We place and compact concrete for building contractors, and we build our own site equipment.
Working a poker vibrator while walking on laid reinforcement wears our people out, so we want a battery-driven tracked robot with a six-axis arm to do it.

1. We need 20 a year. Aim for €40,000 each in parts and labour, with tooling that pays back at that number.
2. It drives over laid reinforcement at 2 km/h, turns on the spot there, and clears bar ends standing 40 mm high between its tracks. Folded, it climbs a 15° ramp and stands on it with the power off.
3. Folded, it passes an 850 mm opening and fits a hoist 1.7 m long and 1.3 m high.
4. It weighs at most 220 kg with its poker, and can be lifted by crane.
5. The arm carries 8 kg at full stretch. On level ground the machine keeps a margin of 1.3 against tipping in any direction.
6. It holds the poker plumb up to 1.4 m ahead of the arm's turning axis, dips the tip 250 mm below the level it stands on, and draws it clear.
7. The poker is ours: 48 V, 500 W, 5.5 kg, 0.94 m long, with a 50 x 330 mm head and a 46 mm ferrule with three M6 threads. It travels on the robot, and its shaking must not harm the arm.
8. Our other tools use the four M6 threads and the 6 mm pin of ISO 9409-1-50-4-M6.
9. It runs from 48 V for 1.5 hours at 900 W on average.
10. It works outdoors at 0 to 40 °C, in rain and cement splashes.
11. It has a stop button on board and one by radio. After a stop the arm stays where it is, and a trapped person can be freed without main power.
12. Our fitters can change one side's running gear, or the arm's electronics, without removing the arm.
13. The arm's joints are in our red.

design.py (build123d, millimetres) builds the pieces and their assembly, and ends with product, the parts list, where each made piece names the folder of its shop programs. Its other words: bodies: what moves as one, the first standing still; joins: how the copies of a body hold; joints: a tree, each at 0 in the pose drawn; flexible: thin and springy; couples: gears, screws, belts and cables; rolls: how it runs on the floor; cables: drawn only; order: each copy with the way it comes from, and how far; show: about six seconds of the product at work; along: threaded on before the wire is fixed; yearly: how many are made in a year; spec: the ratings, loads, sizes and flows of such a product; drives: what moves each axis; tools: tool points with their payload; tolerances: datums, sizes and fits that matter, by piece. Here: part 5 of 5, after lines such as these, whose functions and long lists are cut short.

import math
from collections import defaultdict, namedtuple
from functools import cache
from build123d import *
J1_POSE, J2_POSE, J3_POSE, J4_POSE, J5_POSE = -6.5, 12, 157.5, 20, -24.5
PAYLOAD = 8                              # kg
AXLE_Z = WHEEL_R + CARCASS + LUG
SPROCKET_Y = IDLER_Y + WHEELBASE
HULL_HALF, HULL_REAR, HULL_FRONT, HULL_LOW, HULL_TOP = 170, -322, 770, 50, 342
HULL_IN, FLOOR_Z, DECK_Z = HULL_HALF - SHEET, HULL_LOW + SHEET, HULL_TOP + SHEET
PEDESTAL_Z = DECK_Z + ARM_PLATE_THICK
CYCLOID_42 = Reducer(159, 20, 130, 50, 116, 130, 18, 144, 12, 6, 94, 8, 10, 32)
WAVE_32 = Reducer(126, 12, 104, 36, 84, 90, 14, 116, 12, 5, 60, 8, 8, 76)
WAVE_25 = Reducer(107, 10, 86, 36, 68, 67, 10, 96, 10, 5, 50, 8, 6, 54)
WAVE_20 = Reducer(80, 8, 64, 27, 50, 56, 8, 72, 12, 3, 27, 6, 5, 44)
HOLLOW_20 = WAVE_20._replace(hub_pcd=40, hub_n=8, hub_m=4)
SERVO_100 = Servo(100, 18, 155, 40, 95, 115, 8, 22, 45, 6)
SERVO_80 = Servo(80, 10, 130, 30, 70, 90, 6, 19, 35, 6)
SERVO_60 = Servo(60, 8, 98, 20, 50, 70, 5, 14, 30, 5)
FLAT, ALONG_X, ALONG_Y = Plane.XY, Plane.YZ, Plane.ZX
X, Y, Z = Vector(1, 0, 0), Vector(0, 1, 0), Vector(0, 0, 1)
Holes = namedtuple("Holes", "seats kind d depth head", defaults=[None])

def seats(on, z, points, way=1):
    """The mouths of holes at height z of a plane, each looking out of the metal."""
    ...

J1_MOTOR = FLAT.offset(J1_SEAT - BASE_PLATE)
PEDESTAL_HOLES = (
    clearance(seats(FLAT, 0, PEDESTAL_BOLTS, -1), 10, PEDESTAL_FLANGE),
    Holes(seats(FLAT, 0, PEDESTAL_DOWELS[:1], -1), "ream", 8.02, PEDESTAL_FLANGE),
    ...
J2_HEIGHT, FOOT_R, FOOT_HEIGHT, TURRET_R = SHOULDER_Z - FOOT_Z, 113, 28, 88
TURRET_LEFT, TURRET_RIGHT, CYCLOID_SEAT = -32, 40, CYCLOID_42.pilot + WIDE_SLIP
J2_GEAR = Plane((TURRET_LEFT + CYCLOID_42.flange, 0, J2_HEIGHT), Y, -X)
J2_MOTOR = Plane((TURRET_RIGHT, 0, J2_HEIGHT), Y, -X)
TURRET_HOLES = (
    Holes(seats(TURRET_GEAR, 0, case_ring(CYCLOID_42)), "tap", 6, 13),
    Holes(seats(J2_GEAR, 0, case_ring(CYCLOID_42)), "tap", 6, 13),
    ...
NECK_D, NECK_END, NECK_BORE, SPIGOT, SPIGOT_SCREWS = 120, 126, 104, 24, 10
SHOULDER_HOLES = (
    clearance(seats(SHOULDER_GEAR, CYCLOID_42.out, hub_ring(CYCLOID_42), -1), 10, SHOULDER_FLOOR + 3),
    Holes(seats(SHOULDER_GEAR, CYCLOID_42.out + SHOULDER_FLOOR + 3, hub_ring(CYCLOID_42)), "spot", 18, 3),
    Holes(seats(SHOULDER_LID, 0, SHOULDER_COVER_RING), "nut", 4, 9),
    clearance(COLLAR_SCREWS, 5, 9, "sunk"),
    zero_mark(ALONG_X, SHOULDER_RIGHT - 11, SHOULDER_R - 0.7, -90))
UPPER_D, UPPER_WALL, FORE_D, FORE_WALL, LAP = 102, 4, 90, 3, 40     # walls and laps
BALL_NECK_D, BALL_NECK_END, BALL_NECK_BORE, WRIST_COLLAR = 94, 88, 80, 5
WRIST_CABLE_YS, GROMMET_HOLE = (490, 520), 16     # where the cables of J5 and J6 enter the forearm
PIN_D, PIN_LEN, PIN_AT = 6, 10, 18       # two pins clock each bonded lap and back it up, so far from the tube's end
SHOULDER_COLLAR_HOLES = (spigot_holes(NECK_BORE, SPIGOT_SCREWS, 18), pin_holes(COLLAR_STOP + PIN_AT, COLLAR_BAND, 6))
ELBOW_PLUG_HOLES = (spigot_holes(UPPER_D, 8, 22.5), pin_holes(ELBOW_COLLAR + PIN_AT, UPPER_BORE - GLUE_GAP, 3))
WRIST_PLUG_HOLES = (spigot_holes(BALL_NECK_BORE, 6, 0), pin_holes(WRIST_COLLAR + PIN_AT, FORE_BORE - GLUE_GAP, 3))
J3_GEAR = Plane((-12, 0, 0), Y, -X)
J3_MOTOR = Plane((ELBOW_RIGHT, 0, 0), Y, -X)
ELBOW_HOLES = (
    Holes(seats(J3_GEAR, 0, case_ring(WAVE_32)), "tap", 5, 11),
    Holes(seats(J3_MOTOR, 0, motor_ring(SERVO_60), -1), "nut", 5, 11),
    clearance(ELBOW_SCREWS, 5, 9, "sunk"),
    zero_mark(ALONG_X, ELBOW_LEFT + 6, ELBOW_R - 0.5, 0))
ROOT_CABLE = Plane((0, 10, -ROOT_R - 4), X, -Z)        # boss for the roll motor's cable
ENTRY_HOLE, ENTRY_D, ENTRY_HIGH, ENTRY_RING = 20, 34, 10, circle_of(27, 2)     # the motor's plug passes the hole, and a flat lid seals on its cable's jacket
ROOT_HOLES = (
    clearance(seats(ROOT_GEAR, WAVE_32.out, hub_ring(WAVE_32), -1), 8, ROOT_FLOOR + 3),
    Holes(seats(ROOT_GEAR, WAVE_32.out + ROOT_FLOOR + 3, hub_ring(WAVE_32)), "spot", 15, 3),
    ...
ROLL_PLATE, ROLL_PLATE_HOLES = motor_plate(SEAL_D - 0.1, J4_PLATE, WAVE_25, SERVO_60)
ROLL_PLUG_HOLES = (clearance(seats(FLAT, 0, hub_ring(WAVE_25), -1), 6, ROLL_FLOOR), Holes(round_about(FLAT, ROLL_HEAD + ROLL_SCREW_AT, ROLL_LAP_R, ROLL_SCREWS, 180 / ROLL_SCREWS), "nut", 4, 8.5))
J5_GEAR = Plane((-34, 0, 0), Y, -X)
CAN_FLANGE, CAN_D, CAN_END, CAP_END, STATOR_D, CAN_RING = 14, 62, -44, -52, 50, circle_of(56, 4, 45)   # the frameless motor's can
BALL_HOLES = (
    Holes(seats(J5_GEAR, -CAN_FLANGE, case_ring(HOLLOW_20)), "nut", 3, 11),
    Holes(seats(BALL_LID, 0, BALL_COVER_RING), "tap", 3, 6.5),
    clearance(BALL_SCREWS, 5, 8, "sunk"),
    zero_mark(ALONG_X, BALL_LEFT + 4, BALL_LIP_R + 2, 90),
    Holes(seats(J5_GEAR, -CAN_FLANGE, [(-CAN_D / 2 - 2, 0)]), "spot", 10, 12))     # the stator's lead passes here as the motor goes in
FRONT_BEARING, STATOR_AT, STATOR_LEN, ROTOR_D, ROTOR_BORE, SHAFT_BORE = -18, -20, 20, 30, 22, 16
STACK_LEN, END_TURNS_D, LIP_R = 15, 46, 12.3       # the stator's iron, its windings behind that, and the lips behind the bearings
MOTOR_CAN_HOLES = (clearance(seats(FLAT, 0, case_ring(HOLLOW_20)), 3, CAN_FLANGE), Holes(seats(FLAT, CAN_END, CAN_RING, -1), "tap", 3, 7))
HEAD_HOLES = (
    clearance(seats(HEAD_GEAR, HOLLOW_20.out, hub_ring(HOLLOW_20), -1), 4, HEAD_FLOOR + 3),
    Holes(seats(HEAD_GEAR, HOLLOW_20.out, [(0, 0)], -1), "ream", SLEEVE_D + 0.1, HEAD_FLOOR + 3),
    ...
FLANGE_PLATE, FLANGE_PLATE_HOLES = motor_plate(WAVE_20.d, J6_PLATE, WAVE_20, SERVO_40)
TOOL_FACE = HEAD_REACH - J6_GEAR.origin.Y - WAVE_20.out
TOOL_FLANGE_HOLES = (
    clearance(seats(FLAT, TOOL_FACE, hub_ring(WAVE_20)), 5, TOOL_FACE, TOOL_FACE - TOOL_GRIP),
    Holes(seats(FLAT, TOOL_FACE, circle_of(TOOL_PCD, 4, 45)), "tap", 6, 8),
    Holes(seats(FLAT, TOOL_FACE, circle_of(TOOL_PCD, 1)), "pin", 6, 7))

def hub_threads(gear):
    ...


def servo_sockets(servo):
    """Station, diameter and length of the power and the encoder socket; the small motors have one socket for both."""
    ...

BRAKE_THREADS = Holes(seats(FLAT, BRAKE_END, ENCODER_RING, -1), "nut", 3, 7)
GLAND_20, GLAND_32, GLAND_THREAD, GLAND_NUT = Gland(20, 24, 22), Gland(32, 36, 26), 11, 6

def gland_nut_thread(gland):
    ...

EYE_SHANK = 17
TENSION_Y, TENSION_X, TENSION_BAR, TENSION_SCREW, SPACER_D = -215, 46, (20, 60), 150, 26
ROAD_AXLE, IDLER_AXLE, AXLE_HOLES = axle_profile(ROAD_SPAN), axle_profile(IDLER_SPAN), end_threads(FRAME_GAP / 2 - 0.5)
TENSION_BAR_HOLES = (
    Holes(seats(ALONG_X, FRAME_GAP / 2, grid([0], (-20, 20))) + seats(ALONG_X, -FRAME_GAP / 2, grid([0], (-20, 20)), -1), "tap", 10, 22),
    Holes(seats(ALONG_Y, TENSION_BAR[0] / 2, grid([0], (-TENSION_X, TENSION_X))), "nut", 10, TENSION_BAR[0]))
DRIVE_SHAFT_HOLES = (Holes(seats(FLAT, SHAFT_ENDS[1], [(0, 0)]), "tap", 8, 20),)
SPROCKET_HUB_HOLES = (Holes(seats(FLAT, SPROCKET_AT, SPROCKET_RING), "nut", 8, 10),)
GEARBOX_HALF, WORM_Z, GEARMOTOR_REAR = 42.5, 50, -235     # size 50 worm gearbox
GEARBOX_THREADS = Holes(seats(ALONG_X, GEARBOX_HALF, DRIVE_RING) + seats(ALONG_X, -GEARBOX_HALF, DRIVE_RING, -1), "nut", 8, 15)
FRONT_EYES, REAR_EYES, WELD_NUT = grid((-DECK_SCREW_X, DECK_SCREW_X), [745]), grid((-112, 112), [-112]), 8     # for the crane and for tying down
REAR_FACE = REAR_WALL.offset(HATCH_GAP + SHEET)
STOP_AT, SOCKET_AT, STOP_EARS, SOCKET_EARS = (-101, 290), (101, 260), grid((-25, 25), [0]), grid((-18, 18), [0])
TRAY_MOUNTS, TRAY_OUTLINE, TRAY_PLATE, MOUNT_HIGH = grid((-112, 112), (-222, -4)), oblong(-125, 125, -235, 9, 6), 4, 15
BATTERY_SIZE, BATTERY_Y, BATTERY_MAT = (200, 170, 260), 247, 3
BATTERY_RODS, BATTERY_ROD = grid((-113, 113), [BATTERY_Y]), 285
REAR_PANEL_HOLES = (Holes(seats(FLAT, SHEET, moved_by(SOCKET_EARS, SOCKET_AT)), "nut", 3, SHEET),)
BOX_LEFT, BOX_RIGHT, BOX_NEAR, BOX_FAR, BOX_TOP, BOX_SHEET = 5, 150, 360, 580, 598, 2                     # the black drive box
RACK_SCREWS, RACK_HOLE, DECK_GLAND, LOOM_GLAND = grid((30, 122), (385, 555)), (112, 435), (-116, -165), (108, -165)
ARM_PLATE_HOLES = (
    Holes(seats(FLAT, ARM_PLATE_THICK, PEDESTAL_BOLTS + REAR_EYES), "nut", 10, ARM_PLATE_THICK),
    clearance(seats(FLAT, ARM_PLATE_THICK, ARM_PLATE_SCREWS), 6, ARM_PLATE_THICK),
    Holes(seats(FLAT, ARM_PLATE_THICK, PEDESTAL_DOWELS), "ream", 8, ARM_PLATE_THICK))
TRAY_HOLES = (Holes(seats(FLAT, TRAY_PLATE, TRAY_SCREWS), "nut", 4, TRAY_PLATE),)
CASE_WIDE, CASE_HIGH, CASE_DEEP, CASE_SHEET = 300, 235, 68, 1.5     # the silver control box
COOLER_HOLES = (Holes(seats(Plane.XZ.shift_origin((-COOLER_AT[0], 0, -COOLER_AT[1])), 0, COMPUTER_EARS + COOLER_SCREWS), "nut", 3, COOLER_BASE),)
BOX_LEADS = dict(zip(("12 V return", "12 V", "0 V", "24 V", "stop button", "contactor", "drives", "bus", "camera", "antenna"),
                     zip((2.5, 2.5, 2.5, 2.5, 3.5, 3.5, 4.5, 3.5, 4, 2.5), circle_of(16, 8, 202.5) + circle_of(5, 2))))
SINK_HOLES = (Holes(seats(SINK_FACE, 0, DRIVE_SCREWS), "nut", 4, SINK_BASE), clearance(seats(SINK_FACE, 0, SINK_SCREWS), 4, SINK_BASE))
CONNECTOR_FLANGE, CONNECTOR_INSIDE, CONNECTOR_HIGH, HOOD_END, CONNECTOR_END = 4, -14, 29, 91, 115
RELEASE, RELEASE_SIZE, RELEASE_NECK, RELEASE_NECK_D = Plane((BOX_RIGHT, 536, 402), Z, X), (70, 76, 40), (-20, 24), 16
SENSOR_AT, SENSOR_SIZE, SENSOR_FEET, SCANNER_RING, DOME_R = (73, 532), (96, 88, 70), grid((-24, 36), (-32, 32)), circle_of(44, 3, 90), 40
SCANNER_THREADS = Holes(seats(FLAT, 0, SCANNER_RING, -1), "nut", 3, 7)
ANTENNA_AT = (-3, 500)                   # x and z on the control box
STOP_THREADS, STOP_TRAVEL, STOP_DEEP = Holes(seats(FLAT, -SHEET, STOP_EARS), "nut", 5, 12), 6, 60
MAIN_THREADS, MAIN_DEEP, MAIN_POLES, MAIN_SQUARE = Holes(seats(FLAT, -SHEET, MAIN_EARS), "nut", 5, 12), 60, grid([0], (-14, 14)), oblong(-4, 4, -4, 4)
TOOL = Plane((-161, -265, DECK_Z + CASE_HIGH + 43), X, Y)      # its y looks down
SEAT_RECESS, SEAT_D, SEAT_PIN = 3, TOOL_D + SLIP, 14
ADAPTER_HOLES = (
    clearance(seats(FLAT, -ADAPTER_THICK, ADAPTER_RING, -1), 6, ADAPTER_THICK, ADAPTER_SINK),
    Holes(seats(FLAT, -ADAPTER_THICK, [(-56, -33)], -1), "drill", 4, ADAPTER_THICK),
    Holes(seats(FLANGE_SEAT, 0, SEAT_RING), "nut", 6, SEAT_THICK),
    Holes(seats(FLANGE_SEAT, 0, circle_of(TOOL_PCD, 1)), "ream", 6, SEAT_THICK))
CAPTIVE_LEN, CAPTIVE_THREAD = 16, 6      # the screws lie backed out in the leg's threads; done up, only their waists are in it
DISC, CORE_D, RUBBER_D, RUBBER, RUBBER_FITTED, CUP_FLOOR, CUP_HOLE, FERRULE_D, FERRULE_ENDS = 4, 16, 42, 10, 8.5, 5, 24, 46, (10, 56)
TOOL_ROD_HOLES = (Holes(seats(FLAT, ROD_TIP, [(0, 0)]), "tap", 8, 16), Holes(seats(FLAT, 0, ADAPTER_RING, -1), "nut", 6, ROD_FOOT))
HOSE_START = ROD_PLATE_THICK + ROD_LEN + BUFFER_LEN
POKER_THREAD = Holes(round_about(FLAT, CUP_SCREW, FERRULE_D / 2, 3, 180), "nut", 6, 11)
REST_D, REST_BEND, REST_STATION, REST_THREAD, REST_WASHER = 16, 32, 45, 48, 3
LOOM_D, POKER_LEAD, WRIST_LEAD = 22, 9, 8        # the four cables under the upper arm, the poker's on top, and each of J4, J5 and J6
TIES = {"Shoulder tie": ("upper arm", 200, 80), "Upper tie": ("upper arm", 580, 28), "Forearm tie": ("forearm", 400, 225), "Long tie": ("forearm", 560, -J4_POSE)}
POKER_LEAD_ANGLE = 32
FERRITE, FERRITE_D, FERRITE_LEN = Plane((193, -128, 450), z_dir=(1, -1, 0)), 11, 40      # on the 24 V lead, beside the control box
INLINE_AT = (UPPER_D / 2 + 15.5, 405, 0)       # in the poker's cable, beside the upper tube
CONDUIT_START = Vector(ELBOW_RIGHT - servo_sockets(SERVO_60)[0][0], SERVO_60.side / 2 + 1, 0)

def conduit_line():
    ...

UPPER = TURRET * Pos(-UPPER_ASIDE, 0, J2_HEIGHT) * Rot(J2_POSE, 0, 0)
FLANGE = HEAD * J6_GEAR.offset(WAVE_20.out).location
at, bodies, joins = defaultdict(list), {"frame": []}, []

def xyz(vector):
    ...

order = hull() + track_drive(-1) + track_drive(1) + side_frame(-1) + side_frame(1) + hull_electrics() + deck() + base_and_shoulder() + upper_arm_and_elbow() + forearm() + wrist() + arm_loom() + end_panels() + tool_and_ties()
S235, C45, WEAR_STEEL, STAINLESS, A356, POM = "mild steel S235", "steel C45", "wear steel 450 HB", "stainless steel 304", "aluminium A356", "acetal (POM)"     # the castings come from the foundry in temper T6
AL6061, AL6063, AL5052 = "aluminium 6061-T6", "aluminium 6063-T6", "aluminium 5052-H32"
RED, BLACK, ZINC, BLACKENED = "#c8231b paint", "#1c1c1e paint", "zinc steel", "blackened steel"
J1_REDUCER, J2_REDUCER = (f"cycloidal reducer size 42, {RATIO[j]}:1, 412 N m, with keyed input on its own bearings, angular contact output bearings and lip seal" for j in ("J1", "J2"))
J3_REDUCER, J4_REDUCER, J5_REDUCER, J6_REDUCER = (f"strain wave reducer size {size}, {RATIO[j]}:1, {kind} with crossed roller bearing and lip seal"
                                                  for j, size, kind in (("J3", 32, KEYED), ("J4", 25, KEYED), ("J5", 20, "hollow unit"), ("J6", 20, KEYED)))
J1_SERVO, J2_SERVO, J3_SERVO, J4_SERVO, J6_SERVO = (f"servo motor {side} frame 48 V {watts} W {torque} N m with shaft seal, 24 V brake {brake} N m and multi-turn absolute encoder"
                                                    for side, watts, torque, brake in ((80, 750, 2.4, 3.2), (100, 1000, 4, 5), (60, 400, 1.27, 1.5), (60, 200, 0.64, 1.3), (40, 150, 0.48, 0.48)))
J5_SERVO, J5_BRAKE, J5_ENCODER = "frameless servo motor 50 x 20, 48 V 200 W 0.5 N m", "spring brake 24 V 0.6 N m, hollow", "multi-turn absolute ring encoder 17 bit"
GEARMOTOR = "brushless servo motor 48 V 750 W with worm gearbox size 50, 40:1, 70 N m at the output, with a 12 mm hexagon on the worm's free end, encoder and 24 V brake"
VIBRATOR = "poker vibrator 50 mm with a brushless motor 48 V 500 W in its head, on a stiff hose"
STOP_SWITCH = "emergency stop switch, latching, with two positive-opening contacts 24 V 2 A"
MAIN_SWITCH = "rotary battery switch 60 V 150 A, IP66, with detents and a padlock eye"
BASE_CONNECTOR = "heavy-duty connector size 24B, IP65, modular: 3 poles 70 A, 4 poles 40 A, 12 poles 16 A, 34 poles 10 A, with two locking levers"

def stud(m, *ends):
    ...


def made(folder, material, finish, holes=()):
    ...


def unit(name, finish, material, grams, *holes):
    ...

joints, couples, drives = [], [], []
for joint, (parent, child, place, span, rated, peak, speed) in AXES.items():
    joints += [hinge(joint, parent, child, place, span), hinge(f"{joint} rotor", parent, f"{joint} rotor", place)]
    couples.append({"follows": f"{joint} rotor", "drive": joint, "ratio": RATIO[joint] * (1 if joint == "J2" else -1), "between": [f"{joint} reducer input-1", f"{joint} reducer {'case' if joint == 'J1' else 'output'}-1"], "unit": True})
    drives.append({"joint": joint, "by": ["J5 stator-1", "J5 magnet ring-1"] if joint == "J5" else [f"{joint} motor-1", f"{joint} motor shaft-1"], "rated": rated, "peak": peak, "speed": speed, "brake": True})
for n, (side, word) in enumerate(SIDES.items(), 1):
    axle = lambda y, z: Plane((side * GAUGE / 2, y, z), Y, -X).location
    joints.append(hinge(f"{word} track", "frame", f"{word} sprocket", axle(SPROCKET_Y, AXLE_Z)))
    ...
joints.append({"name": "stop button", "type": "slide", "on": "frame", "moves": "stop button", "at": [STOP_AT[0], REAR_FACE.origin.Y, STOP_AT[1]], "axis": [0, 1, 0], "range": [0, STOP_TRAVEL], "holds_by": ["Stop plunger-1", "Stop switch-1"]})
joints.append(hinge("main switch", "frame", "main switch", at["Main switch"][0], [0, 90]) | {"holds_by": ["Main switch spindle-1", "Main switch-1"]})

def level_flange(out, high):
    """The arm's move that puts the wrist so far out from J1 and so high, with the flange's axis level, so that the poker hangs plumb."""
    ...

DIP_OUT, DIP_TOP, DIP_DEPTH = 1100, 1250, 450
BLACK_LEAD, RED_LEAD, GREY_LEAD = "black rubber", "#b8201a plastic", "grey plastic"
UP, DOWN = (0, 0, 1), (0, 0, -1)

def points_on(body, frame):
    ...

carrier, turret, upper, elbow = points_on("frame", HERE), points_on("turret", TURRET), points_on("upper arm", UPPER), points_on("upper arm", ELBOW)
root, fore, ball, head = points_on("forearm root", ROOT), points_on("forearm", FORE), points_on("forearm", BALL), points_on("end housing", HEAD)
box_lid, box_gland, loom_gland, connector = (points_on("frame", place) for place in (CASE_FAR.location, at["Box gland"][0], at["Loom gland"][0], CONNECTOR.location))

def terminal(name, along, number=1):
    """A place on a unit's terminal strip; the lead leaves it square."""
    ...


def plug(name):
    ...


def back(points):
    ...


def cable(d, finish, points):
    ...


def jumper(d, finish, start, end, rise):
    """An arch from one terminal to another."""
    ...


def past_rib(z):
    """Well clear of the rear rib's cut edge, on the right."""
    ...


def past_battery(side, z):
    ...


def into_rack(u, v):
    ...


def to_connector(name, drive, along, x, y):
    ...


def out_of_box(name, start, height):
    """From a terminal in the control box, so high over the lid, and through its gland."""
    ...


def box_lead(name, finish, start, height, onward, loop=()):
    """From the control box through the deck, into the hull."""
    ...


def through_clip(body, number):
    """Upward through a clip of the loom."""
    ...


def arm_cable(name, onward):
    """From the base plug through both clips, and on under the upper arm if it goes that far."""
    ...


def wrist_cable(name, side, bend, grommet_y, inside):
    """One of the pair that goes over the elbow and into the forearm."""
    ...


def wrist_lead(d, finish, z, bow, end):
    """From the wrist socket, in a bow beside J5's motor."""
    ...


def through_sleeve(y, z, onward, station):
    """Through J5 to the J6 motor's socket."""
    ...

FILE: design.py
# The arm's cables are for drag chains, and screened. Each has three phases, earth, a brake pair and, but for J2's, a screened encoder set
#   J1 13 mm with 4 mm2 for 18 A rated, J2 14 mm with 6 mm2 for 24 A, J3 11 mm with 2.5 mm2 for 10 A, J4, J5 and J6 8 mm with 0.75 mm2 for 5 A at most
J1_LEAD, ARM_LEADS = 13, {"J2": 14, "J2 encoder": 6, "J3": 11, "J4": WRIST_LEAD, "J5": WRIST_LEAD, "J6": WRIST_LEAD}
BASE_ANGLES, ARM_ANGLES, PAIR_ANGLE = {"J2": -55, "J2 encoder": 10, "J3": 62, "J4": 126, "J6": 175, "J5": 224}, {"J3": 8, "J4": 112, "J6": 188, "J5": 264}, -64
# J1's slack is a coil of 0.5 m between the clips on pedestal and turret: enough for half a turn to each side, and too short to reach the tracks
BASE_LOOM = [connector(0, 0, CONNECTOR_END, UP), carrier(116, 195, 423), carrier(92, 158, 398), carrier(50, 123, 399), *through_clip("frame", 2),
             carrier(68, 120, 521), carrier(122, 162, 525), carrier(122, 239, 544), carrier(64, 253, 586), carrier(25, 211, 600), turret(1, 156, 44), *through_clip("turret", 1)]
# J2's slack is a loop of 0.52 m from the turret's clip to the shoulder's tie, 0.47 m in its innermost strand. The way over the castings with the arm laid back takes 0.42 m
LOOM_Z = -(UPPER_D + LOOM_D) / 2
ARM_LOOM = [turret(-7, 132, 167), turret(-26, 148, 173), turret(-58, 217, 129), turret(-51, 228, 68), turret(-63, 163, 25), turret(-98, 121, 73), turret(-110, 156, 119),
            *(upper(0, TIES[name][1], LOOM_Z, (0, 1, 0)) for name in ("Shoulder tie", "Upper tie"))]
# The wrist's pair keeps 0.5 m in a loop under the upper arm, for J3 and J4
WRIST_LOOM = [upper(-22, 667, -79), upper(-27, 737, -141), upper(-8, 700, -206), upper(22, 592, -178), upper(45, 550, -79), upper(59, 549, -1), upper(36, 581, 60), upper(-16, 635, 69),
              fore(69, 172, -4), fore(29, 266, -50), fore(0, TIES["Forearm tie"][1], -(FORE_D + WRIST_LEAD + 1) / 2, (0, 1, 0))]
POKER_TIE = points_on("upper arm", UPPER * Rot(0, POKER_LEAD_ANGLE, 0))(0, TIES["Shoulder tie"][1], (UPPER_D + POKER_LEAD + 1) / 2)
J1_PLUG = carrier(SERVO_80.side / 2 + J1_LEAD / 2 + 0.5, 0, PEDESTAL_Z + J1_MOTOR.origin.Z + servo_sockets(SERVO_80)[0][0] - 9, UP)     # the power plugs of J1 and J2 are angled
J2_PLUG = turret(TURRET_RIGHT - servo_sockets(SERVO_100)[0][0] - 11, 90, J2_HEIGHT + 7, (5, -1, -3))
J2_ENCODER = turret(TURRET_RIGHT - servo_sockets(SERVO_100)[1][0], SERVO_100.side / 2 + servo_sockets(SERVO_100)[1][2], J2_HEIGHT, (0, -1, 0))
CONDUIT = [elbow(*(edge @ t), tuple(-(edge % t))) for edge in reversed(conduit_line()[1:]) for t in (1, 0.5)]
ENTRY_Y, ENTRY_Z, SOCKET_MOUTH, STATOR_LEAD_X = ROOT_CABLE.origin.Y, ROOT_CABLE.origin.Z - WRIST_LEAD / 2, SPIGOT - BALL_NECK_END, J5_GEAR.origin.X - STATOR_AT + STATOR_LEN - 2.5
MAIN_IN, MAIN_OUT = ([points_on("frame", at["Main switch"][0])(*pole, -MAIN_DEEP, UP)] for pole in MAIN_POLES)
BATTERY_TOP = FLOOR_Z + BATTERY_MAT + BATTERY_SIZE[2] + 6
PLUS, MINUS = ([carrier(x, BATTERY_Y - 63, BATTERY_TOP, (0, -1, 0)), carrier(x, 135, BATTERY_TOP - 4)] for x in (60, -60))
FERRULE = TOOL.offset(HOSE_START + FERRULE_ENDS[1] - 11).from_local_coords((0, FERRULE_D / 2, 0))
THROUGH_FERRITE = [points_on("frame", FERRITE.location)(0, 0, z, UP) for z in (0, FERRITE_LEN)]

# Rails
#   48 V, 80 A: battery, main fuse, main switch, contactor; 16 mm2 to the track driver, 10 mm2 to the six servo drives. The main switch's leads hang in a loop, so that its panel comes off
#   48 V, 10 A: from between main switch and contactor through a branch fuse to both converters, so the logic stays on at every stop
#   charging, 15 A: socket, branch fuse, main fuse, battery; it works with the main switch open
#   24 V, 5 A: Converter 24 V through the safety board to the safety relay, whose contacts feed the brakes, quick stop, safe torque off and the contactor's coil
#   24 V, 1 A: the brake release's own battery, kept charged from the drives' 48 V. It works after a stop or a fault, and with the main switch open or the main battery flat
#   12 V, 10 A: Converter 12 V to the computer, which feeds the radio receiver and the dome camera
# Motors; brake and encoder share the motor's cable. J2 to J6 go through the base connector
#   left and right track, 45 A peak each, and poker vibrator, 15 A, which has neither: track driver, channels 1 to 3
#   J1, 55 A peak: servo drive 1; its cable has 0.3 m of slack in the hull, and is plugged in while the base hangs over the well
#   J2, 70 A: drive 2, with a second cable for its encoder;  J3, 30 A: drive 3, through the elbow's conduit;  J4, 15 A: drive 4, to the cable entry, where its jacket ends
#   J5, 9 A, and J6, 12 A: drives 5 and 6, each by its own cable to the wrist socket. From there sleeved cores, 0.5 mm2 for the phases, go to stator, brake and encoder of J5,
#   and through J5's sleeve to J6. They are 0.18 m long and more, so the wrist is plugged in 100 mm off the forearm
# Inputs
#   each of the safety relay's two channels runs through a contact of the stop button and a stop contact of the radio receiver, which also opens when the link is lost. Neither opens anything else
#   a stop takes the brakes' supply and starts the drives' quick stop at once; the drives hold until the brakes have shut, and after 0.5 s both channels of safe torque off and the contactor drop
#   the relay stays off until the reset key on the transmitter is pressed and let go, and only if the contactor's mirror contact shows it open. The computer reads its state
#   the brake release opens the one arm brake that its selector names, or both track brakes together, while its key is turned and its button held; its eight lines go from drive to drive and join each brake's output behind a diode
#   dome camera and receiver: the computer, whose CAN bus runs to the track driver and on to the servo drives. That cable brings the track driver its brake supply, release lines, quick stop and safe torque off
cables = [
    # 48 V
    cable(9, RED_LEAD, PLUS + [carrier(60, 40, 280), carrier(72, -85, 200)] + back(terminal("Main fuse", -11))),
    cable(9, RED_LEAD, terminal("Main fuse", 11) + [carrier(67, -122, 192), carrier(-70, -7, 269)] + past_battery(-1, 284) + [carrier(-92, 440, 268), carrier(-40, 500, 160), carrier(-30, 590, 150)] + MAIN_IN),
    cable(9, RED_LEAD, terminal("Contactor", -11) + [carrier(55, -22, 220), carrier(-80, 29, 297)] + past_battery(-1, 296) + [carrier(-92, 450, 284), carrier(-20, 520, 180), carrier(-15, 600, 175)] + MAIN_OUT),
    cable(9, RED_LEAD, terminal("Contactor", -1) + [carrier(82, -60, 184), carrier(48, -84, 200), carrier(18, -92, 169)] + back(terminal("Track driver", 60))),
    cable(9, BLACK_LEAD, MINUS + [carrier(-48, 33, 267), carrier(-5, -65, 173)] + back(terminal("Track driver", 48))),
    cable(7, RED_LEAD, terminal("Contactor", 8) + [carrier(100, -15, 230)] + past_battery(1, 296) + [carrier(122, 398, 302)] + into_rack(8, -8) + [carrier(119, 444, 388)] + back(terminal("Servo drive", -15, 1))),
    cable(7, BLACK_LEAD, terminal("Track driver", 36) + [carrier(-2, -92, 174), carrier(45, -64, 255), carrier(108, 60, 280)] + past_battery(1, 287) + [carrier(123, 404, 294)] + into_rack(10, 1) + [carrier(119, 450, 378)] + back(terminal("Servo drive", -27, 1))),
    *[jumper(7, BLACK_LEAD, terminal("Servo drive", u, a), terminal("Servo drive", v, b), rise) for a, u, b, v, rise in
      ((1, 5, 2, -18, 24), (2, 5, 3, -18, 24), (3, 30, 6, -30, 23), (6, -18, 5, 5, 24), (5, -28, 4, -5, 24))],
    cable(4, RED_LEAD, [carrier(SOCKET_AT[0] + 4, REAR_FACE.origin.Y + 26, SOCKET_AT[1], (0, 1, 0)), carrier(108, -200, 235), carrier(93, -145, 165)] + back(terminal("Branch fuses", 6))),
    cable(4, BLACK_LEAD, [carrier(SOCKET_AT[0] - 4, REAR_FACE.origin.Y + 26, SOCKET_AT[1], (0, 1, 0)), carrier(60, -190, 235), carrier(0, -105, 175)] + back(terminal("Track driver", 20))),
    jumper(4, RED_LEAD, terminal("Branch fuses", 16), terminal("Main fuse", 18), 16),
    cable(4, RED_LEAD, terminal("Contactor", -18) + [carrier(60, -95, 175)] + back(terminal("Branch fuses", -16))),
    jumper(4, RED_LEAD, terminal("Branch fuses", -6), terminal("Converter 12 V", 26), 26),
    cable(4, BLACK_LEAD, terminal("Track driver", 26) + [carrier(20, -130, 150)] + back(terminal("Converter 12 V", 14))),
    jumper(6, BLACK_LEAD, terminal("Converter 12 V", -26), terminal("Converter 24 V", 26), 24),
    # 24 V and 12 V
    *[box_lead(name, colour, start, height, [carrier(*via)] + back(end), [carrier(76 + k, -140, 440), carrier(96 + k, -72 - k, 450), carrier(140, -66 - 2 * k, 450), *beyond]) for name, colour, start, height, k, beyond, via, end in (
        ("24 V", RED_LEAD, plug("24 V"), 44, 0, [*THROUGH_FERRITE, carrier(205, -196, 446), carrier(135, -185, 420)], (30, -185, 210), terminal("Converter 24 V", -24)),
        ("0 V", BLACK_LEAD, plug("0 V"), 41, 4, [carrier(176, -135, 440), carrier(140, -172, 415)], (35, -180, 205), terminal("Converter 24 V", -12)),
        ("12 V", RED_LEAD, terminal("Computer", -24), 57, 8, [carrier(168, -130, 442), carrier(135, -165, 418)], (75, -185, 200), terminal("Converter 12 V", -12)),
        ("12 V return", BLACK_LEAD, terminal("Computer", -32), 57, 12, [carrier(158, -128, 440), carrier(128, -158, 418)], (82, -182, 200), terminal("Converter 12 V", 0)))],
    # stop circuit
    box_lead("stop button", GREY_LEAD, plug("stop button"), 48, [carrier(70, -195, 270), carrier(-60, -205, 268), carrier(STOP_AT[0], REAR_FACE.origin.Y + STOP_DEEP, STOP_AT[1], (0, -1, 0))]),
    box_lead("contactor", GREY_LEAD, plug("contactor"), 52, [carrier(108, -95, 220)] + back(terminal("Contactor", 17))),
    box_lead("drives", GREY_LEAD, plug("drives"), 57, [carrier(122, -110, 280), past_rib(271)] + past_battery(1, 279) + [carrier(119, 410, 287)] + into_rack(5, 9) + [carrier(102, 454, 378)] + back(terminal("Servo drive", -30, 2))),
    jumper(4.5, GREY_LEAD, plug("relay inputs"), terminal("Safety relay", -25), 18),
    jumper(4.5, GREY_LEAD, plug("relay contacts"), terminal("Safety relay", 15), 18),
    jumper(4, GREY_LEAD, plug("radio stop"), terminal("Radio receiver", -22), 40),
    jumper(3, GREY_LEAD, plug("status"), terminal("Computer", -43), 24),
    cable(4.5, GREY_LEAD, [points_on("frame", RELEASE.location)(*RELEASE_NECK, 0, DOWN), carrier(131, 493, 378, (0, -1, 0)), carrier(130, 461, 430)] + back(terminal("Servo drive", 33, 1))),
    # bus, camera and radio
    box_lead("bus", GREY_LEAD, terminal("Computer", -10), 58, [carrier(70, -120, 240), carrier(-5, -85, 160)] + back(terminal("Track driver", 14))),
    cable(4, GREY_LEAD, terminal("Track driver", 4) + [carrier(15, -35, 205), carrier(104, 60, 266)] + past_battery(1, 273) + [carrier(115, 416, 283)] + into_rack(-1, 13) + [carrier(85, 458, 372)] + back(terminal("Servo drive", -30, 3))),
    box_lead("camera", BLACK_LEAD, terminal("Computer", 4), 58, [carrier(120, -110, 272), past_rib(261)] + past_battery(1, 267) + [carrier(110, 412, 280)] + into_rack(-6, 8)
             + [carrier(96, 436, 400), carrier(94, 442, 545), carrier(78, 490, 585), carrier(*SENSOR_AT, BOX_TOP - BOX_SHEET, UP), carrier(*SENSOR_AT, BOX_TOP + SENSOR_SIZE[2], UP)]),
    jumper(3.5, GREY_LEAD, terminal("Computer", -17), terminal("Radio receiver", -5), 14),
    cable(BOX_LEADS["antenna"][0], BLACK_LEAD, out_of_box("antenna", terminal("Radio receiver", 14), 48) + [carrier(91, -181, 420), carrier(51, -196, 474), carrier(0, -195, 554), carrier(-19, -232, 585), carrier(-19, -289, 586),
                                                                                                  carrier(-14, -303, 566), carrier(-8, -298, 538), carrier(ANTENNA_AT[0], -299, ANTENNA_AT[1] + 11, DOWN)]),
    # tracks and poker
    *[cable(10, BLACK_LEAD, terminal("Track driver", along) + via + past_battery(side, 250) + [carrier(side * 112, 414, 268), carrier(side * 120, 468, 274), carrier(side * (HULL_IN - GEARBOX_HALF), SPROCKET_Y + GEARMOTOR_REAR + 55, AXLE_Z + WORM_Z + 52, DOWN)])
      for side, along, via in ((-1, -44, [carrier(-86, -50, 190), carrier(-108, 25, 240)]), (1, -12, [carrier(-5, -40, 185), carrier(98, 25, 238)]))],
    cable(POKER_LEAD, BLACK_LEAD, terminal("Track driver", -60) + [carrier(-108, -130, 220), carrier(*DECK_GLAND, HULL_TOP - 15, UP), carrier(*DECK_GLAND, DECK_Z + GLAND_20.high, UP),
                                                          carrier(-75, -182, 412), carrier(25, -192, 392), carrier(68, -180, 432), carrier(25, -160, 476), carrier(-35, -135, 490), carrier(-64, -114, 540), turret(-66, -102, 35),
                                                          upper(25, -88, 19), upper(16, -57, 71), upper(9, -3, 91), upper(2, 95, 69), upper(11, 141, 66), POKER_TIE, upper(55, 280, 25), upper(*INLINE_AT, (0, 1, 0))]),
    cable(14, BLACK_LEAD, [upper(INLINE_AT[0], INLINE_AT[1] + 96, INLINE_AT[2], (0, 1, 0)), upper(76, 570, 6), upper(62, 668, 56), upper(32, 708, 82), upper(-16, 725, 98), upper(-57, 704, 79), upper(-82, 655, 39), upper(-88, 590, -30),
                           carrier(-118, 578, 645), carrier(-72, 560, 440), carrier(-62, 440, 358), carrier(-130, 350, 358), carrier(-150, 220, 359), carrier(-150, 120, 371), carrier(-150, -40, 380), carrier(-158, -125, 470), carrier(*FERRULE, UP)]),
    # arm
    cable(J1_LEAD, BLACK_LEAD, terminal("Servo drive", 22, 1) + [carrier(112, 451, 426), carrier(107, 432, 385), carrier(111, 423, 339), carrier(118, 391, 309)] + back(past_battery(1, 307))
          + [carrier(97, 86, 309), carrier(27, 70, 312), carrier(-49, 42, 308), carrier(-59, -19, 295), carrier(-2, -50, 289), carrier(46, -25, 318), J1_PLUG]),
    *[to_connector(*route) for route in (("J2", 2, 34, 6, -9), ("J2 encoder", 2, 18, -12, -2), ("J3", 3, 14, -31, 3), ("J4", 4, -28, 23, -8), ("J5", 5, -13, 30, -3), ("J6", 6, 9, 47, 8))],
    arm_cable("J2", [turret(42, 101, 157), turret(68, 94, 172), J2_PLUG]),

    arm_cable("J2 encoder", [turret(46, 113, 148), turret(79, 104, 142), turret(83, 81, 71), turret(94, 20, 38), turret(92, -45, 36), turret(80, -72, 72),
                             turret(68, -58, 150), turret(60, -48, 208), turret(57, 5, 217), turret(60, 56, 207), turret(90, 73, 125), turret(150, 124, 113), turret(187, 115, 144), J2_ENCODER]),
    arm_cable("J3", CONDUIT + [elbow(*(CONDUIT_START + Y * 8.5), (0, -1, 0))]),
    arm_cable("J4", [elbow(-8, -142, -86), elbow(-45, -10, -125), elbow(-95, 110, -110), root(10, -120, 10), root(3, -85, -52), *(root(0, ENTRY_Y - y, ENTRY_Z, (0, 1, 0)) for y in (ENTRY_D / 2 + 4, ENTRY_HOLE / 2 - 2))]),
    cable(6, BLACK_LEAD, [root(0, ENTRY_Y - ENTRY_HOLE / 2 + 4, ENTRY_Z + 1, (0, 1, 3)), root(0, ENTRY_Y, -SERVO_60.side / 2 - servo_sockets(SERVO_60)[0][2], UP)]),
    wrist_cable("J5", 1, [fore(-14, 443, -52), fore(-72, 486, -53), fore(-79, 511, -20)], WRIST_CABLE_YS[1], fore(-6, 540, -6)),
    wrist_cable("J6", -1, [fore(-21, 437, -61), fore(-70, 460, -52), fore(-77, 481, -18)], WRIST_CABLE_YS[0], fore(0, 515, 6)),
    wrist_lead(4.5, BLACK_LEAD, -18, [(25, -35, -29), (28, -2, -39), (12, 7, -44), (-4, -2, -46), (-7, -28, -44), (-2, -53, -21), (2, -48, -6)], [ball(STATOR_LEAD_X, -d / 2, 0, (0, 1, 0)) for d in (CAN_D, END_TURNS_D)]),
    wrist_lead(3, GREY_LEAD, -8, [(26, -31, -17), (37, 1, -25), (26, 11, -30), (13, 6, -32), (10, -21, -31), (19, -37, -12)], [ball(23, -23, 0, (0, 1, 0))]),
    wrist_lead(3, GREY_LEAD, 5, [(16, -32, 22), (12, 3, 36), (22, 11, 30), (34, 4, 24), (41, -19, 30), (36, -36, 15)], [ball(32, -21.5, 0, (0, 1, 0))]),
    wrist_lead(4.5, BLACK_LEAD, 14, [(7, -32, 30), (0, 7, 41), (4, 38, 20), (29, 39, -1), (49, 27, -4), (53, 11, -3), (47, 1, -2)], through_sleeve(-3, -2, [(28, -7, 3), (16, -18, 20), (10, -12, 38), (3, 7, 41)], -2.5)),
    wrist_lead(4, GREY_LEAD, 20, [(18, -34, 40), (6, 8, 51), (8, 36, 27), (32, 38, 11), (50, 27, 8), (54, 10, 4), (46, 0, 3)], through_sleeve(-2, 3, [(35, 0, 10), (26, -2, 30), (21, 5, 40), (8, 17, 41)], 2.5))]

def in_line(gear_seat, gear, motor_seat, servo):
    """A reducer's seat and its motor's pilot, which are bored in one clamping."""
    seat, pilot = gear_seat.from_local_coords((gear.pilot / 2, 0, -2)), motor_seat.from_local_coords((servo.pilot / 2, 0, 2))
    return {"features": [{"at": xyz(seat), "size": "H7"}, {"at": xyz(pilot), "size": "H7", "position": 0.02}]}


product = {
    "name": "Tracked construction site robot with six-axis arm and concrete poker vibrator",
    "yearly": 20,
    "pieces": {
        "Belly": made("belly", S235, BLACK),
        "Hull rib": made("hull_rib", S235, BLACK),
        "Left hull side": made("left_hull_side", S235, BLACK),
        "Right hull side": made("right_hull_side", S235, BLACK),
        "Drive doubler": made("drive_doubler", S235, BLACK),
        "Rear panel": made("rear_panel", AL5052, BLACK, REAR_PANEL_HOLES),
        "Front panel": made("front_panel", AL5052, BLACK),
        "Deck": made("deck", AL5052, BLACK),
        "Arm plate": made("arm_plate", S235, BLACK, ARM_PLATE_HOLES),
        "Hatch": made("hatch", AL5052, BLACK),
        "Frame plate": made("frame_plate", S235, BLACK),
        "Frame pad": made("frame_pad", AL6061, "black anodised aluminium"),
        "Frame stay": made("frame_stay", AL6061, "black anodised aluminium"),
        "Tension bar": made("tension_bar", AL6061, "black anodised aluminium", TENSION_BAR_HOLES),
        "Idler": made("idler", POM, "black plastic"),
        "Idler axle": made("idler_axle", C45, BLACKENED, AXLE_HOLES),
        "Idler spacer": made("idler_spacer", C45, ZINC),
        "Road wheel": made("road_wheel", POM, "black plastic"),
        "Road wheel axle": made("road_wheel_axle", C45, BLACKENED, AXLE_HOLES),
        "Road wheel spacer": made("road_wheel_spacer", C45, ZINC),
        "Bearing housing": made("bearing_housing", AL6061, "black anodised aluminium"),
        "Drive shaft": made("drive_shaft", C45, BLACKENED, DRIVE_SHAFT_HOLES),
        "Sprocket hub": made("sprocket_hub", C45, BLACKENED, SPROCKET_HUB_HOLES),
        "Sprocket": made("sprocket", WEAR_STEEL, BLACK),
        "Electrics tray": made("electrics_tray", AL5052, "aluminium", TRAY_HOLES),
        "Battery clamp": made("battery_clamp", S235, ZINC),
        "Rail": made("rail", AL6063, "aluminium"),
        "Post": made("post", AL6063, "aluminium"),
        "Control box": made("control_box", AL5052, "aluminium"),
        "Control box lid": made("control_box_lid", AL5052, "aluminium"),
        "Box side": made("box_side", AL5052, "aluminium"),
        "Safety board": made("safety_board", "FR4", "green"),
        "Drive rack": made("drive_rack", AL5052, BLACK),
        "Drive hood": made("drive_hood", AL5052, BLACK),
        "Side cover": made("side_cover", AL5052, BLACK),
        "Heat sink": made("heat_sink", AL6063, "black anodised aluminium", SINK_HOLES),
        "Computer sink": made("computer_sink", AL6063, "black anodised aluminium", COOLER_HOLES),
        "Sensor mount": made("sensor_mount", "PA12", "black plastic"),
        "Pedestal": made("pedestal", A356, BLACK, PEDESTAL_HOLES),
        "Turret": made("turret", A356, RED, TURRET_HOLES),
        "Turret ring": made("turret_ring", AL6061, RED),
        "Shoulder housing": made("shoulder_housing", A356, RED, SHOULDER_HOLES),
        "Shoulder cover": made("shoulder_cover", AL6061, RED),
        "Shoulder collar": made("shoulder_collar", AL6061, "aluminium", SHOULDER_COLLAR_HOLES),
        "Upper tube": made("upper_tube", AL6061, "aluminium"),
        "Elbow plug": made("elbow_plug", AL6061, "aluminium", ELBOW_PLUG_HOLES),
        "Elbow housing": made("elbow_housing", A356, RED, ELBOW_HOLES),
        "Forearm root": made("forearm_root", A356, RED, ROOT_HOLES),
        "Root cover": made("root_cover", AL6061, RED),
        "Roll motor plate": made("roll_motor_plate", AL6061, "aluminium", ROLL_PLATE_HOLES),
        "Roll plug": made("roll_plug", AL6061, "aluminium", ROLL_PLUG_HOLES),
        "Forearm tube": made("forearm_tube", AL6061, "aluminium"),
        "Wrist plug": made("wrist_plug", AL6061, "aluminium", WRIST_PLUG_HOLES),
        "Wrist ball": made("wrist_ball", A356, RED, BALL_HOLES),
        "Ball cover": made("ball_cover", AL6061, RED),
        "Motor can": made("motor_can", AL6061, "aluminium", MOTOR_CAN_HOLES),
        "Motor cap": made("motor_cap", AL6061, "aluminium"),
        "Bend shaft": made("bend_shaft", C45, "steel"),
        "Cable sleeve": made("cable_sleeve", STAINLESS, "steel"),
        "Sleeve guide": made("sleeve_guide", POM, "black plastic"),
        "End housing": made("end_housing", A356, RED, HEAD_HOLES),
        "Head cover": made("head_cover", AL6061, RED),
        "Flange motor plate": made("flange_motor_plate", AL6061, "aluminium", FLANGE_PLATE_HOLES),
        "Nose": made("nose", AL6061, RED),
        "Tool flange": made("tool_flange", C45, BLACKENED, TOOL_FLANGE_HOLES),
        "Tool bracket": made("tool_bracket", AL6061, "aluminium", ADAPTER_HOLES),
        "Rod plate": made("rod_plate", AL6061, "aluminium"),
        "Tool rod": made("tool_rod", C45, ZINC, TOOL_ROD_HOLES),
        "Poker cup": made("poker_cup", AL6061, BLACK),
        "Poker rest": made("poker_rest", S235, ZINC) | stud(REST_D, 0, REST_THREAD),
        "Left track": unit("rubber track 148 x 60 x 44 with steel cores", "#3a3938 rubber", "rubber NR", 11000),
        "Right track": unit("rubber track 148 x 60 x 44 with steel cores", "#3a3938 rubber", "rubber NR", 11000),
        "Gearmotor": unit(GEARMOTOR, "dark grey paint", "aluminium", 5800, GEARBOX_THREADS),
        "Gearmotor output": unit(GEARMOTOR, "steel", "steel", 580),
        "Wheel bearing inner ring": unit("sealed ball bearing 6004-2RS 20 x 42 x 12", "steel", "steel", 22),
        "Wheel bearing outer ring": unit("sealed ball bearing 6004-2RS 20 x 42 x 12", "steel", "steel", 45),
        "Shaft bearing inner ring": unit("sealed ball bearing 6005-2RS 25 x 47 x 12", "steel", "steel", 28),
        "Shaft bearing outer ring": unit("sealed ball bearing 6005-2RS 25 x 47 x 12", "steel", "steel", 50),
        "Rotor bearing inner ring": unit("shielded ball bearing 6704-ZZ 20 x 27 x 4, clearance C3", "steel", "steel", 2),
        "Rotor bearing outer ring": unit("shielded ball bearing 6704-ZZ 20 x 27 x 4, clearance C3", "steel", "steel", 4),
        "Key": unit("parallel key DIN 6885 A 8 x 7 x 70", "steel", "steel", 30),
        "Hub key": unit("parallel key DIN 6885 A 8 x 7 x 50", "steel", "steel", 21),
        "Circlip": unit("circlip DIN 471, 25 x 1.2", BLACKENED, "spring steel", 2) | {"flexible": True},
        "End washer": unit("shaft end washer 8.4 x 32 x 3", ZINC, "steel", 18),
        "Idler washer": {"bought": "ISO7089 M10"},
        "Lock nut": {"bought": "ISO4032 M10"},
        "Weld nut": unit("hexagon weld nut DIN 929, M10", BLACK, "mild steel", 10, Holes(seats(FLAT, WELD_NUT, [(0, 0)]), "nut", 10, WELD_NUT)),
        "Lifting eye, thread lock": unit("lifting eye bolt DIN 580, M10, 230 kg", BLACKENED, "steel", 100) | stud(10, 0, -EYE_SHANK),
        "Clinch nut": {"bought": "CLINCH M6"},
        "Panel nut": {"bought": "CLINCH M4"},
        "Pedestal washer": {"bought": "ISO7089 M10"},
        "Hatch gasket": unit("self-adhesive EPDM foam seal 8 x 3", "black rubber", "foam", 4),
        "Panel gasket": unit("self-adhesive EPDM foam seal 8 x 3", "black rubber", "foam", 4),
        "Sink gasket": unit("self-adhesive EPDM foam seal 8 x 3", "black rubber", "foam", 3),
        "Side gasket": unit("self-adhesive EPDM foam seal 8 x 3", "black rubber", "foam", 3),
        "Box seal": unit("self-adhesive EPDM foam edge seal, L profile 4.5 x 11", "black rubber", "foam", 7),
        "Hatch spacer": unit("spacer 4.3 x 8 x 2", ZINC, "steel", 0.56),
        "Stop switch": unit(STOP_SWITCH, "black plastic", "PA6", 110, STOP_THREADS),
        "Stop plunger": unit(STOP_SWITCH, "black plastic", "steel", 60) | stud(8, 36, 24),
        "Stop button": unit("emergency stop mushroom knob 58 mm, M8", "#e0302a plastic", "ABS", 45, Holes(seats(FLAT, 24, [(0, 0)], -1), "nut", 8, 14)),
        "Main switch": unit(MAIN_SWITCH, "black plastic", "PA6", 240, MAIN_THREADS),
        "Main switch spindle": unit(MAIN_SWITCH, "black plastic", "PA6", 7),
        "Main switch handle": unit("handle of the battery switch", "#e0302a plastic", "PA6", 22),
        "Crank plug": unit("rubber blanking plug for a 24 mm hole", "black rubber", "rubber EPDM", 4),
        "Charging socket": unit("panel charging socket 2-pole 58 V 15 A with cap", "black plastic", "PA6", 35),
        "Rubber mount": unit("rubber mount 20 x 15, M5 inserts at both ends", "black rubber", "rubber NR", 14, Holes(seats(FLAT, MOUNT_HIGH, [(0, 0)]), "nut", 5, MOUNT_HIGH)),
        "Track driver": unit("three-channel brushless motor driver 48 V 3 x 50 A with brake outputs, braking chopper, quick stop input and two-channel safe torque off", "aluminium", "aluminium", 700),
        "Contactor": unit("DC contactor 48 V 150 A with precharge and mirror contact, coil 24 V 6 W", "black plastic", "PA6", 400),
        "Main fuse": unit("fuse holder with fuse 58 V 80 A", "black plastic", "PA6", 90),
        "Branch fuses": unit("two-way fuse holder with fuses 58 V 15 A and 10 A", "black plastic", "PA6", 50),
        "Converter 24 V": unit("DC-DC converter 48 V to 24 V 5 A", "aluminium", "aluminium", 280),
        "Converter 12 V": unit("DC-DC converter 48 V to 12 V 10 A", "aluminium", "aluminium", 280),
        "Battery": unit("lithium battery pack 48 V 40 Ah with protection (BMS) and thermistor", "#24488c plastic", "ABS", 13000),
        "Battery mat": unit("self-adhesive rubber mat 200 x 170 x 3", "black rubber", "rubber EPDM", 120),
        "Battery rod": {"bought": f"ROD M6x{BATTERY_ROD}"},
        "Rest nut, thread lock": {"bought": "ISO4032 M16"},
        "Rest washer": unit("large washer ISO 7093, 17 x 50 x 3", ZINC, "steel", 41),
        "Battery nut": {"bought": "ISO7040 M6"},
        "Dowel": {"bought": "ISO2338 8x20"},
        "Tube pin": {"bought": f"ISO2338 {PIN_D}x{PIN_LEN}"},
        "Flange pin": {"bought": f"ISO2338 6x{SEAT_PIN}"},
        "Slot nut": unit("slot nut M6 for slot 8", ZINC, "steel", 8, Holes(seats(FLAT, -0.6, [(0, 0)]), "nut", 6, 6.8)),
        "Corner bracket": unit("corner bracket 35 x 35 x 28 for profile 30", "zinc", "aluminium", 28),
        "Stud": {"bought": "STUD M4x10"},
        "Box spacer": unit("hexagon spacer M4 x 65", "brass", "brass", 16, Holes(seats(FLAT, CASE_DEEP - 2 * CASE_SHEET, [(0, 0)]), "nut", 4, CASE_DEEP - 2 * CASE_SHEET)),
        "Standoff": {"bought": "STANDOFF M3x8"},
        "Computer": unit("fanless computer 12 V 25 W, cooled through its base plate, with CAN and tilt sensor", "dark grey paint", "aluminium", 600),
        "Radio receiver": unit("safety radio control receiver 12 V 2 W with two force-guided stop contacts and a reset contact", "black plastic", "ABS", 120),
        "Safety relay": unit("two-channel safety relay 24 V 3 W with monitored manual reset, two instant and two 0.5 s delayed force-guided contacts 6 A", "#e0c020 plastic", "PA6", 240),
        "Antenna": unit("self-adhesive puck antenna 2.4 GHz", "black plastic", "ABS", 15),
        "Lead clip": unit("self-adhesive lead holder 44 x 14", "#a82a2a plastic", "PVC", 1),
        "Box grommet": unit("sealing grommet 20 x 4", "black rubber", "rubber EPDM", 3),
        "Rack grommet": unit("grommet 40 x 34", "black rubber", "rubber EPDM", 6),
        "Deck gland": unit("cable gland M20 x 1.5", "black plastic", "PA6", 10) | stud(20, 0, -GLAND_THREAD),
        "Deck gland nut": unit("lock nut M20 x 1.5", "black plastic", "PA6", 2, gland_nut_thread(GLAND_20)),
        "Box gland": unit("cable gland M32 x 1.5, IP66, with a ten-hole seal", "black plastic", "PA6", 32) | stud(32, 0, -GLAND_THREAD),
        "Loom gland": unit("cable gland M32 x 1.5, IP66, with a nine-hole seal", "black plastic", "PA6", 32) | stud(32, 0, -GLAND_THREAD),
        "Box gland nut": unit("lock nut M32 x 1.5", "black plastic", "PA6", 5, gland_nut_thread(GLAND_32)),
        "Base socket": unit(BASE_CONNECTOR, BLACK, "aluminium", 380),
        "Base plug": unit(BASE_CONNECTOR, BLACK, "aluminium", 520),
        "Loom clip": unit("cushioned P-clip 28 x 15 for M6", "black rubber", "steel", 14),
        "Cable entry": unit("flat side-entry cable seal, IP66, for an 8 mm cable and its 18 mm plug", "#3a1414 plastic", "PA6", 5),
        "Wrist grommet": unit("sealing grommet 16 x 8", "black rubber", "rubber EPDM", 2),
        "Wrist socket": unit("keyed plug and socket 24-pole, pitch 4.2, 60 V 13 A, with crimp contacts, on a self-adhesive foot", "black plastic", "PA6", 24),
        "Servo drive": unit("servo drive 48 V 30 A, 80 A peak, with plug-in terminals, brake output, quick stop input and two-channel safe torque off", "dark grey paint", "aluminium", 380),
        "Brake release": unit("brake release unit, IP65, with its own 24 V 1 Ah battery, protection and charger, key switch, selector for each of six arm brakes or both track brakes together, and guarded hold-to-run button", "black plastic", "ABS", 380),
        "Crank clamp": unit("rubber tool clamp with strap, for 20 mm", "black rubber", "rubber EPDM", 14),
        "Hand crank": unit("hand crank with 12 mm hexagon socket and 60 mm arm", ZINC, "steel", 450),
        "Insert": {"bought": "INSERT M4x8"},
        "Scanner": unit("dome camera sensor 12 V 6 W", "dark grey plastic", "aluminium", 150, SCANNER_THREADS),
        "Dome window": unit("acrylic camera dome 80 mm", "clear", "acrylic", 25),
        "J1 reducer case": unit(J1_REDUCER, BLACKENED, "steel", 2700),
        "J1 reducer output": unit(J1_REDUCER, "steel", "steel", 3300, hub_threads(CYCLOID_42)),
        "J1 reducer input": unit(J1_REDUCER, "steel", "steel", 300),
        "J2 reducer case": unit(J2_REDUCER, BLACKENED, "steel", 2700),
        "J2 reducer output": unit(J2_REDUCER, "steel", "steel", 3300, hub_threads(CYCLOID_42)),
        "J2 reducer input": unit(J2_REDUCER, "steel", "steel", 300),
        "J3 reducer case": unit(J3_REDUCER, "steel", "steel", 1300),
        "J3 reducer output": unit(J3_REDUCER, "steel", "steel", 850, hub_threads(WAVE_32)),
        "J3 reducer input": unit(J3_REDUCER, "steel", "steel", 350),
        "J4 reducer case": unit(J4_REDUCER, "steel", "steel", 650),
        "J4 reducer output": unit(J4_REDUCER, "steel", "steel", 400, hub_threads(WAVE_25)),
        "J4 reducer input": unit(J4_REDUCER, "steel", "steel", 150),
        "J5 reducer case": unit(J5_REDUCER, "steel", "steel", 330),
        "J5 reducer output": unit(J5_REDUCER, "steel", "steel", 220, hub_threads(HOLLOW_20)),
        "J5 reducer input": unit(J5_REDUCER, "steel", "steel", 90),
        "J6 reducer case": unit(J6_REDUCER, "steel", "steel", 330),
        "J6 reducer output": unit(J6_REDUCER, "steel", "steel", 220, hub_threads(WAVE_20)),
        "J6 reducer input": unit(J6_REDUCER, "steel", "steel", 90),
        "J1 O-ring": {"bought": "ORING 127x2"},
        "J2 O-ring": {"bought": "ORING 127x2"},
        "J3 O-ring": {"bought": "ORING 87x2"},
        "J4 O-ring": {"bought": "ORING 64x2"},
        "J5 O-ring": {"bought": "ORING 53x2"},
        "J6 O-ring": {"bought": "ORING 53x2"},
        "J1 motor": unit(J1_SERVO, BLACK, "aluminium", 3050),
        "J1 motor shaft": unit(J1_SERVO, "steel", "steel", 160),
        "J2 motor": unit(J2_SERVO, BLACK, "aluminium", 5200),
        "J2 motor shaft": unit(J2_SERVO, "steel", "steel", 245),
        "J3 motor": unit(J3_SERVO, "aluminium", "aluminium", 1500),
        "J3 motor shaft": unit(J3_SERVO, "steel", "steel", 85),
        "J4 motor": unit(J4_SERVO, BLACK, "aluminium", 1150),
        "J4 motor shaft": unit(J4_SERVO, "steel", "steel", 85),
        "J6 motor": unit(J6_SERVO, BLACK, "aluminium", 620),
        "J6 motor shaft": unit(J6_SERVO, "steel", "steel", 30),
        "J5 stator": unit(J5_SERVO, "copper", "steel", 140),
        "J5 magnet ring": unit(J5_SERVO, "steel", "steel", 50),
        "J5 brake": unit(J5_BRAKE, BLACKENED, "steel", 100, BRAKE_THREADS),
        "J5 brake hub": unit(J5_BRAKE, "steel", "steel", 20),
        "J5 encoder": unit(J5_ENCODER, "green plastic", "FR4", 8),
        "J5 encoder ring": unit(J5_ENCODER, "steel", "steel", 4),
        "Roll seal": unit("radial shaft seal 90 x 110 x 12", "black rubber", "rubber NBR", 55),
        "J1 shaft seal": unit("radial shaft seal 30 x 70 x 10", "black rubber", "rubber NBR", 40),
        "J5 shaft seal": unit("radial shaft seal 20 x 26 x 4", "black rubber", "rubber NBR", 2),
        "J5 sleeve seal": unit("radial shaft seal 14 x 20 x 3", "black rubber", "rubber NBR", 1),
        "Grease nipple": unit("grease nipple DIN 71412 A, M8", ZINC, "steel", 5) | stud(8, 0, -5.5),
        "Grease plug": unit("taper plug M6 x 1 (DIN 158 thread) with hexagon socket, coated with thread lock and sealant", BLACKENED, "steel", 1) | stud(6, 0, -6),
        "Tool isolator": unit("rubber ring of a two-piece isolator, 42 x 16 x 10, 70 Shore", "dark grey rubber", "rubber NR", 15),
        "Isolator washer": unit("snubbing washer 8.4 x 42 x 3", ZINC, "steel", 31),
        "Captive screw": unit("captive socket screw M6 x 16, class 10.9, with waisted shank", BLACKENED, "steel", 5) | stud(6, CAPTIVE_THREAD - CAPTIVE_LEN, -CAPTIVE_LEN),
        "Poker hose": unit(VIBRATOR, "#2c2c2e plastic", "steel", 1900, POKER_THREAD),
        "Poker head": unit(VIBRATOR, "#77756f paint", "steel", 3600),
        "Inline plug": unit("round cable plug and socket 4-pole 60 V 25 A", "#2c2c2e plastic", "PA6", 60),
        "Plug clip": unit("self-adhesive cable clip 28 mm", "black plastic", "PA6", 2),
        "Elbow conduit": unit("flexible cable conduit 25 x 15.5", "black rubber", "TPE", 90),
        "Lashing": unit("polypropylene lashing twine", "#46d046 plastic", "fabric", 15),
        "Rest lashing": unit("polypropylene lashing twine", "#46d046 plastic", "fabric", 3),
        "Tip twine": unit("polypropylene lashing twine", "#46d046 plastic", "fabric", 2),
        "Shoulder tie": unit("cable tie 4.6 x 430", "black plastic", "PA6", 2),
        "Collar tie": unit("cable tie 4.6 x 430", "black plastic", "PA6", 2),
        "Upper tie": unit("cable tie 4.6 x 430", "black plastic", "PA6", 2),
        "Forearm tie": unit("cable tie 4.6 x 370", "black plastic", "PA6", 2),
        "Long tie": unit("cable tie 4.6 x 500", "black plastic", "PA6", 3),
        "Ferrite sleeve": unit("ferrite sleeve 11 x 40 in a plastic coat", "#c9c9c9 plastic", "PA6", 12),
        "Bearing housing screw, thread lock": {"bought": "ISO4762 M8x30"},
        "End screw, thread lock": {"bought": "ISO4762 M8x20"},
        "Sprocket screw, thread lock": {"bought": "ISO4762 M8x25"},
        "Tension screw": {"bought": f"ISO4017 M10x{TENSION_SCREW}"},
        "Frame screw, thread lock": {"bought": "ISO4762 M10x20"},
        "Hull bolt, thread lock": {"bought": "ISO4762 M10x160"},
        "Stop switch screw": {"bought": "ISO7380 M5x12"},
        "Main switch screw": {"bought": "ISO7380 M5x12"},
        "Socket screw": {"bought": "ISO7380 M3x8"},
        "Mount screw, thread lock": {"bought": "ISO7380 M5x10"},
        "Unit screw, thread lock": {"bought": "ISO4762 M4x6"},
        "Bracket screw, thread lock": {"bought": "ISO4762 M6x12"},
        "Rail screw, thread lock": {"bought": "ISO7380 M6x10"},
        "Box screw, thread lock": {"bought": "ISO7380 M6x8"},
        "Board screw": {"bought": "ISO4762 M3x8"},
        "Cooler screw, thread lock": {"bought": "ISO4762 M3x6"},
        "Lid screw, thread lock": {"bought": "ISO7380 M4x8"},
        "Deck screw, thread lock": {"bought": "ISO7380 M6x12"},
        "Panel screw, thread lock": {"bought": "ISO7380 M4x10", "finish": BLACKENED},
        "Release screw, nylon patch": {"bought": "ISO7380 M4x10", "finish": BLACKENED},
        "Hatch screw, thread lock": {"bought": "ISO7380 M4x10"},
        "Scanner screw": {"bought": "ISO4762 M3x10"},
        "Sensor screw": {"bought": "ISO7380 M4x8"},
        "Pedestal bolt, thread lock": {"bought": "ISO4762 M10x30"},
        "J1 case screw, thread lock": {"bought": "ISO4762 M6x30"},
        "J1 output screw, thread lock": {"bought": "ISO4762 M10x25"},
        "J1 motor screw, thread lock": {"bought": "ISO4762 M6x20"},
        "J2 case screw, thread lock": {"bought": "ISO4762 M6x40"},
        "J2 output screw, thread lock": {"bought": "ISO4762 M10x25"},
        "J2 motor screw, thread lock": {"bought": "ISO4762 M8x30"},
        "J3 case screw, thread lock": {"bought": "ISO4762 M5x20"},
        "J3 output screw, thread lock": {"bought": "ISO4762 M8x20"},
        "J3 motor screw, thread lock": {"bought": "ISO4762 M5x16"},
        "J4 case screw, thread lock": {"bought": "ISO4762 M5x45"},
        "J4 output screw, thread lock": {"bought": "ISO4762 M6x20"},
        "J4 motor screw, thread lock": {"bought": "ISO4762 M5x16"},
        "J5 case screw, thread lock": {"bought": "ISO4762 M3x30"},
        "J5 output screw, thread lock": {"bought": "ISO4762 M4x16"},
        "J6 case screw, thread lock": {"bought": "ISO4762 M3x55"},
        "J6 output screw, thread lock": {"bought": "ISO4762 M5x25"},
        "J6 motor screw, thread lock": {"bought": "ISO4762 M4x12"},
        "Tube screw, thread lock": {"bought": "ISO10642 M5x16", "finish": ZINC},
        "Shoulder cover screw, thread lock": {"bought": "ISO10642 M4x12"},
        "Root cover screw, thread lock": {"bought": "ISO10642 M3x8"},
        "Head cover screw, thread lock": {"bought": "ISO10642 M3x16"},
        "Ball cover screw, thread lock": {"bought": "ISO4762 M3x8"},
        "Brake screw, thread lock": {"bought": "ISO4762 M3x16"},
        "Encoder screw, thread lock": {"bought": "ISO4762 M3x16"},
        "Adapter screw, thread lock": {"bought": "ISO4762 M6x20"},
        "Cup screw, thread lock": {"bought": "ISO4762 M6x12"},
        "Arm plate screw, thread lock": {"bought": "ISO4762 M6x20", "finish": BLACKENED},
        "Drive screw, thread lock": {"bought": "ISO4762 M4x8"},
        "Sink screw, thread lock": {"bought": "ISO4762 M4x16"},
        "Clip screw, thread lock": {"bought": "ISO4762 M6x12", "finish": BLACKENED},
        "Entry screw, thread lock": {"bought": "ISO4762 M3x12", "finish": BLACKENED},
        "Roll screw, thread lock": {"bought": "ISO10642 M4x10"},
        "Isolator screw, thread lock": {"bought": "ISO4762 M8x16"},
    },
    "bodies": bodies,
    "joins": joins,
    "joints": joints,
    "couples": couples,
    "drives": drives,
    "tools": [{"on": "Tool flange-1", "at": xyz((FLANGE * Pos(0, 0, TOOL_FACE)).position), "payload_kg": PAYLOAD}],
    "rolls": {"along": [0, 1, 0], "wheels": [["left track", "Sprocket-1"], ["right track", "Sprocket-2"]]},
    "tolerances": {"Turret": in_line(J2_GEAR, CYCLOID_42, J2_MOTOR, SERVO_100), "Elbow housing": in_line(J3_GEAR, WAVE_32, J3_MOTOR, SERVO_60)},
    "cables": cables,
    "order": order,
    "show": [{"move": {"roll": 300}, "seconds": 1},
             {"move": {"J2": 48, "J3": -130, "J4": -J4_POSE, "J5": -J5_POSE}, "seconds": 1.5},
             {"move": level_flange(DIP_OUT, DIP_TOP) | {"J6": 90}, "seconds": 1.2},
             {"move": level_flange(DIP_OUT, DIP_TOP - DIP_DEPTH), "seconds": 0.8},
             {"move": level_flange(DIP_OUT, DIP_TOP), "seconds": 0.8},
             {"move": {"J1": 40}, "seconds": 0.8}],
    "spec": {"grams": 172000, "volts": 48, "watts": 900, "run_hours": 1.5, "use": "vehicle, outdoor", "celsius": [0, 40]},
}
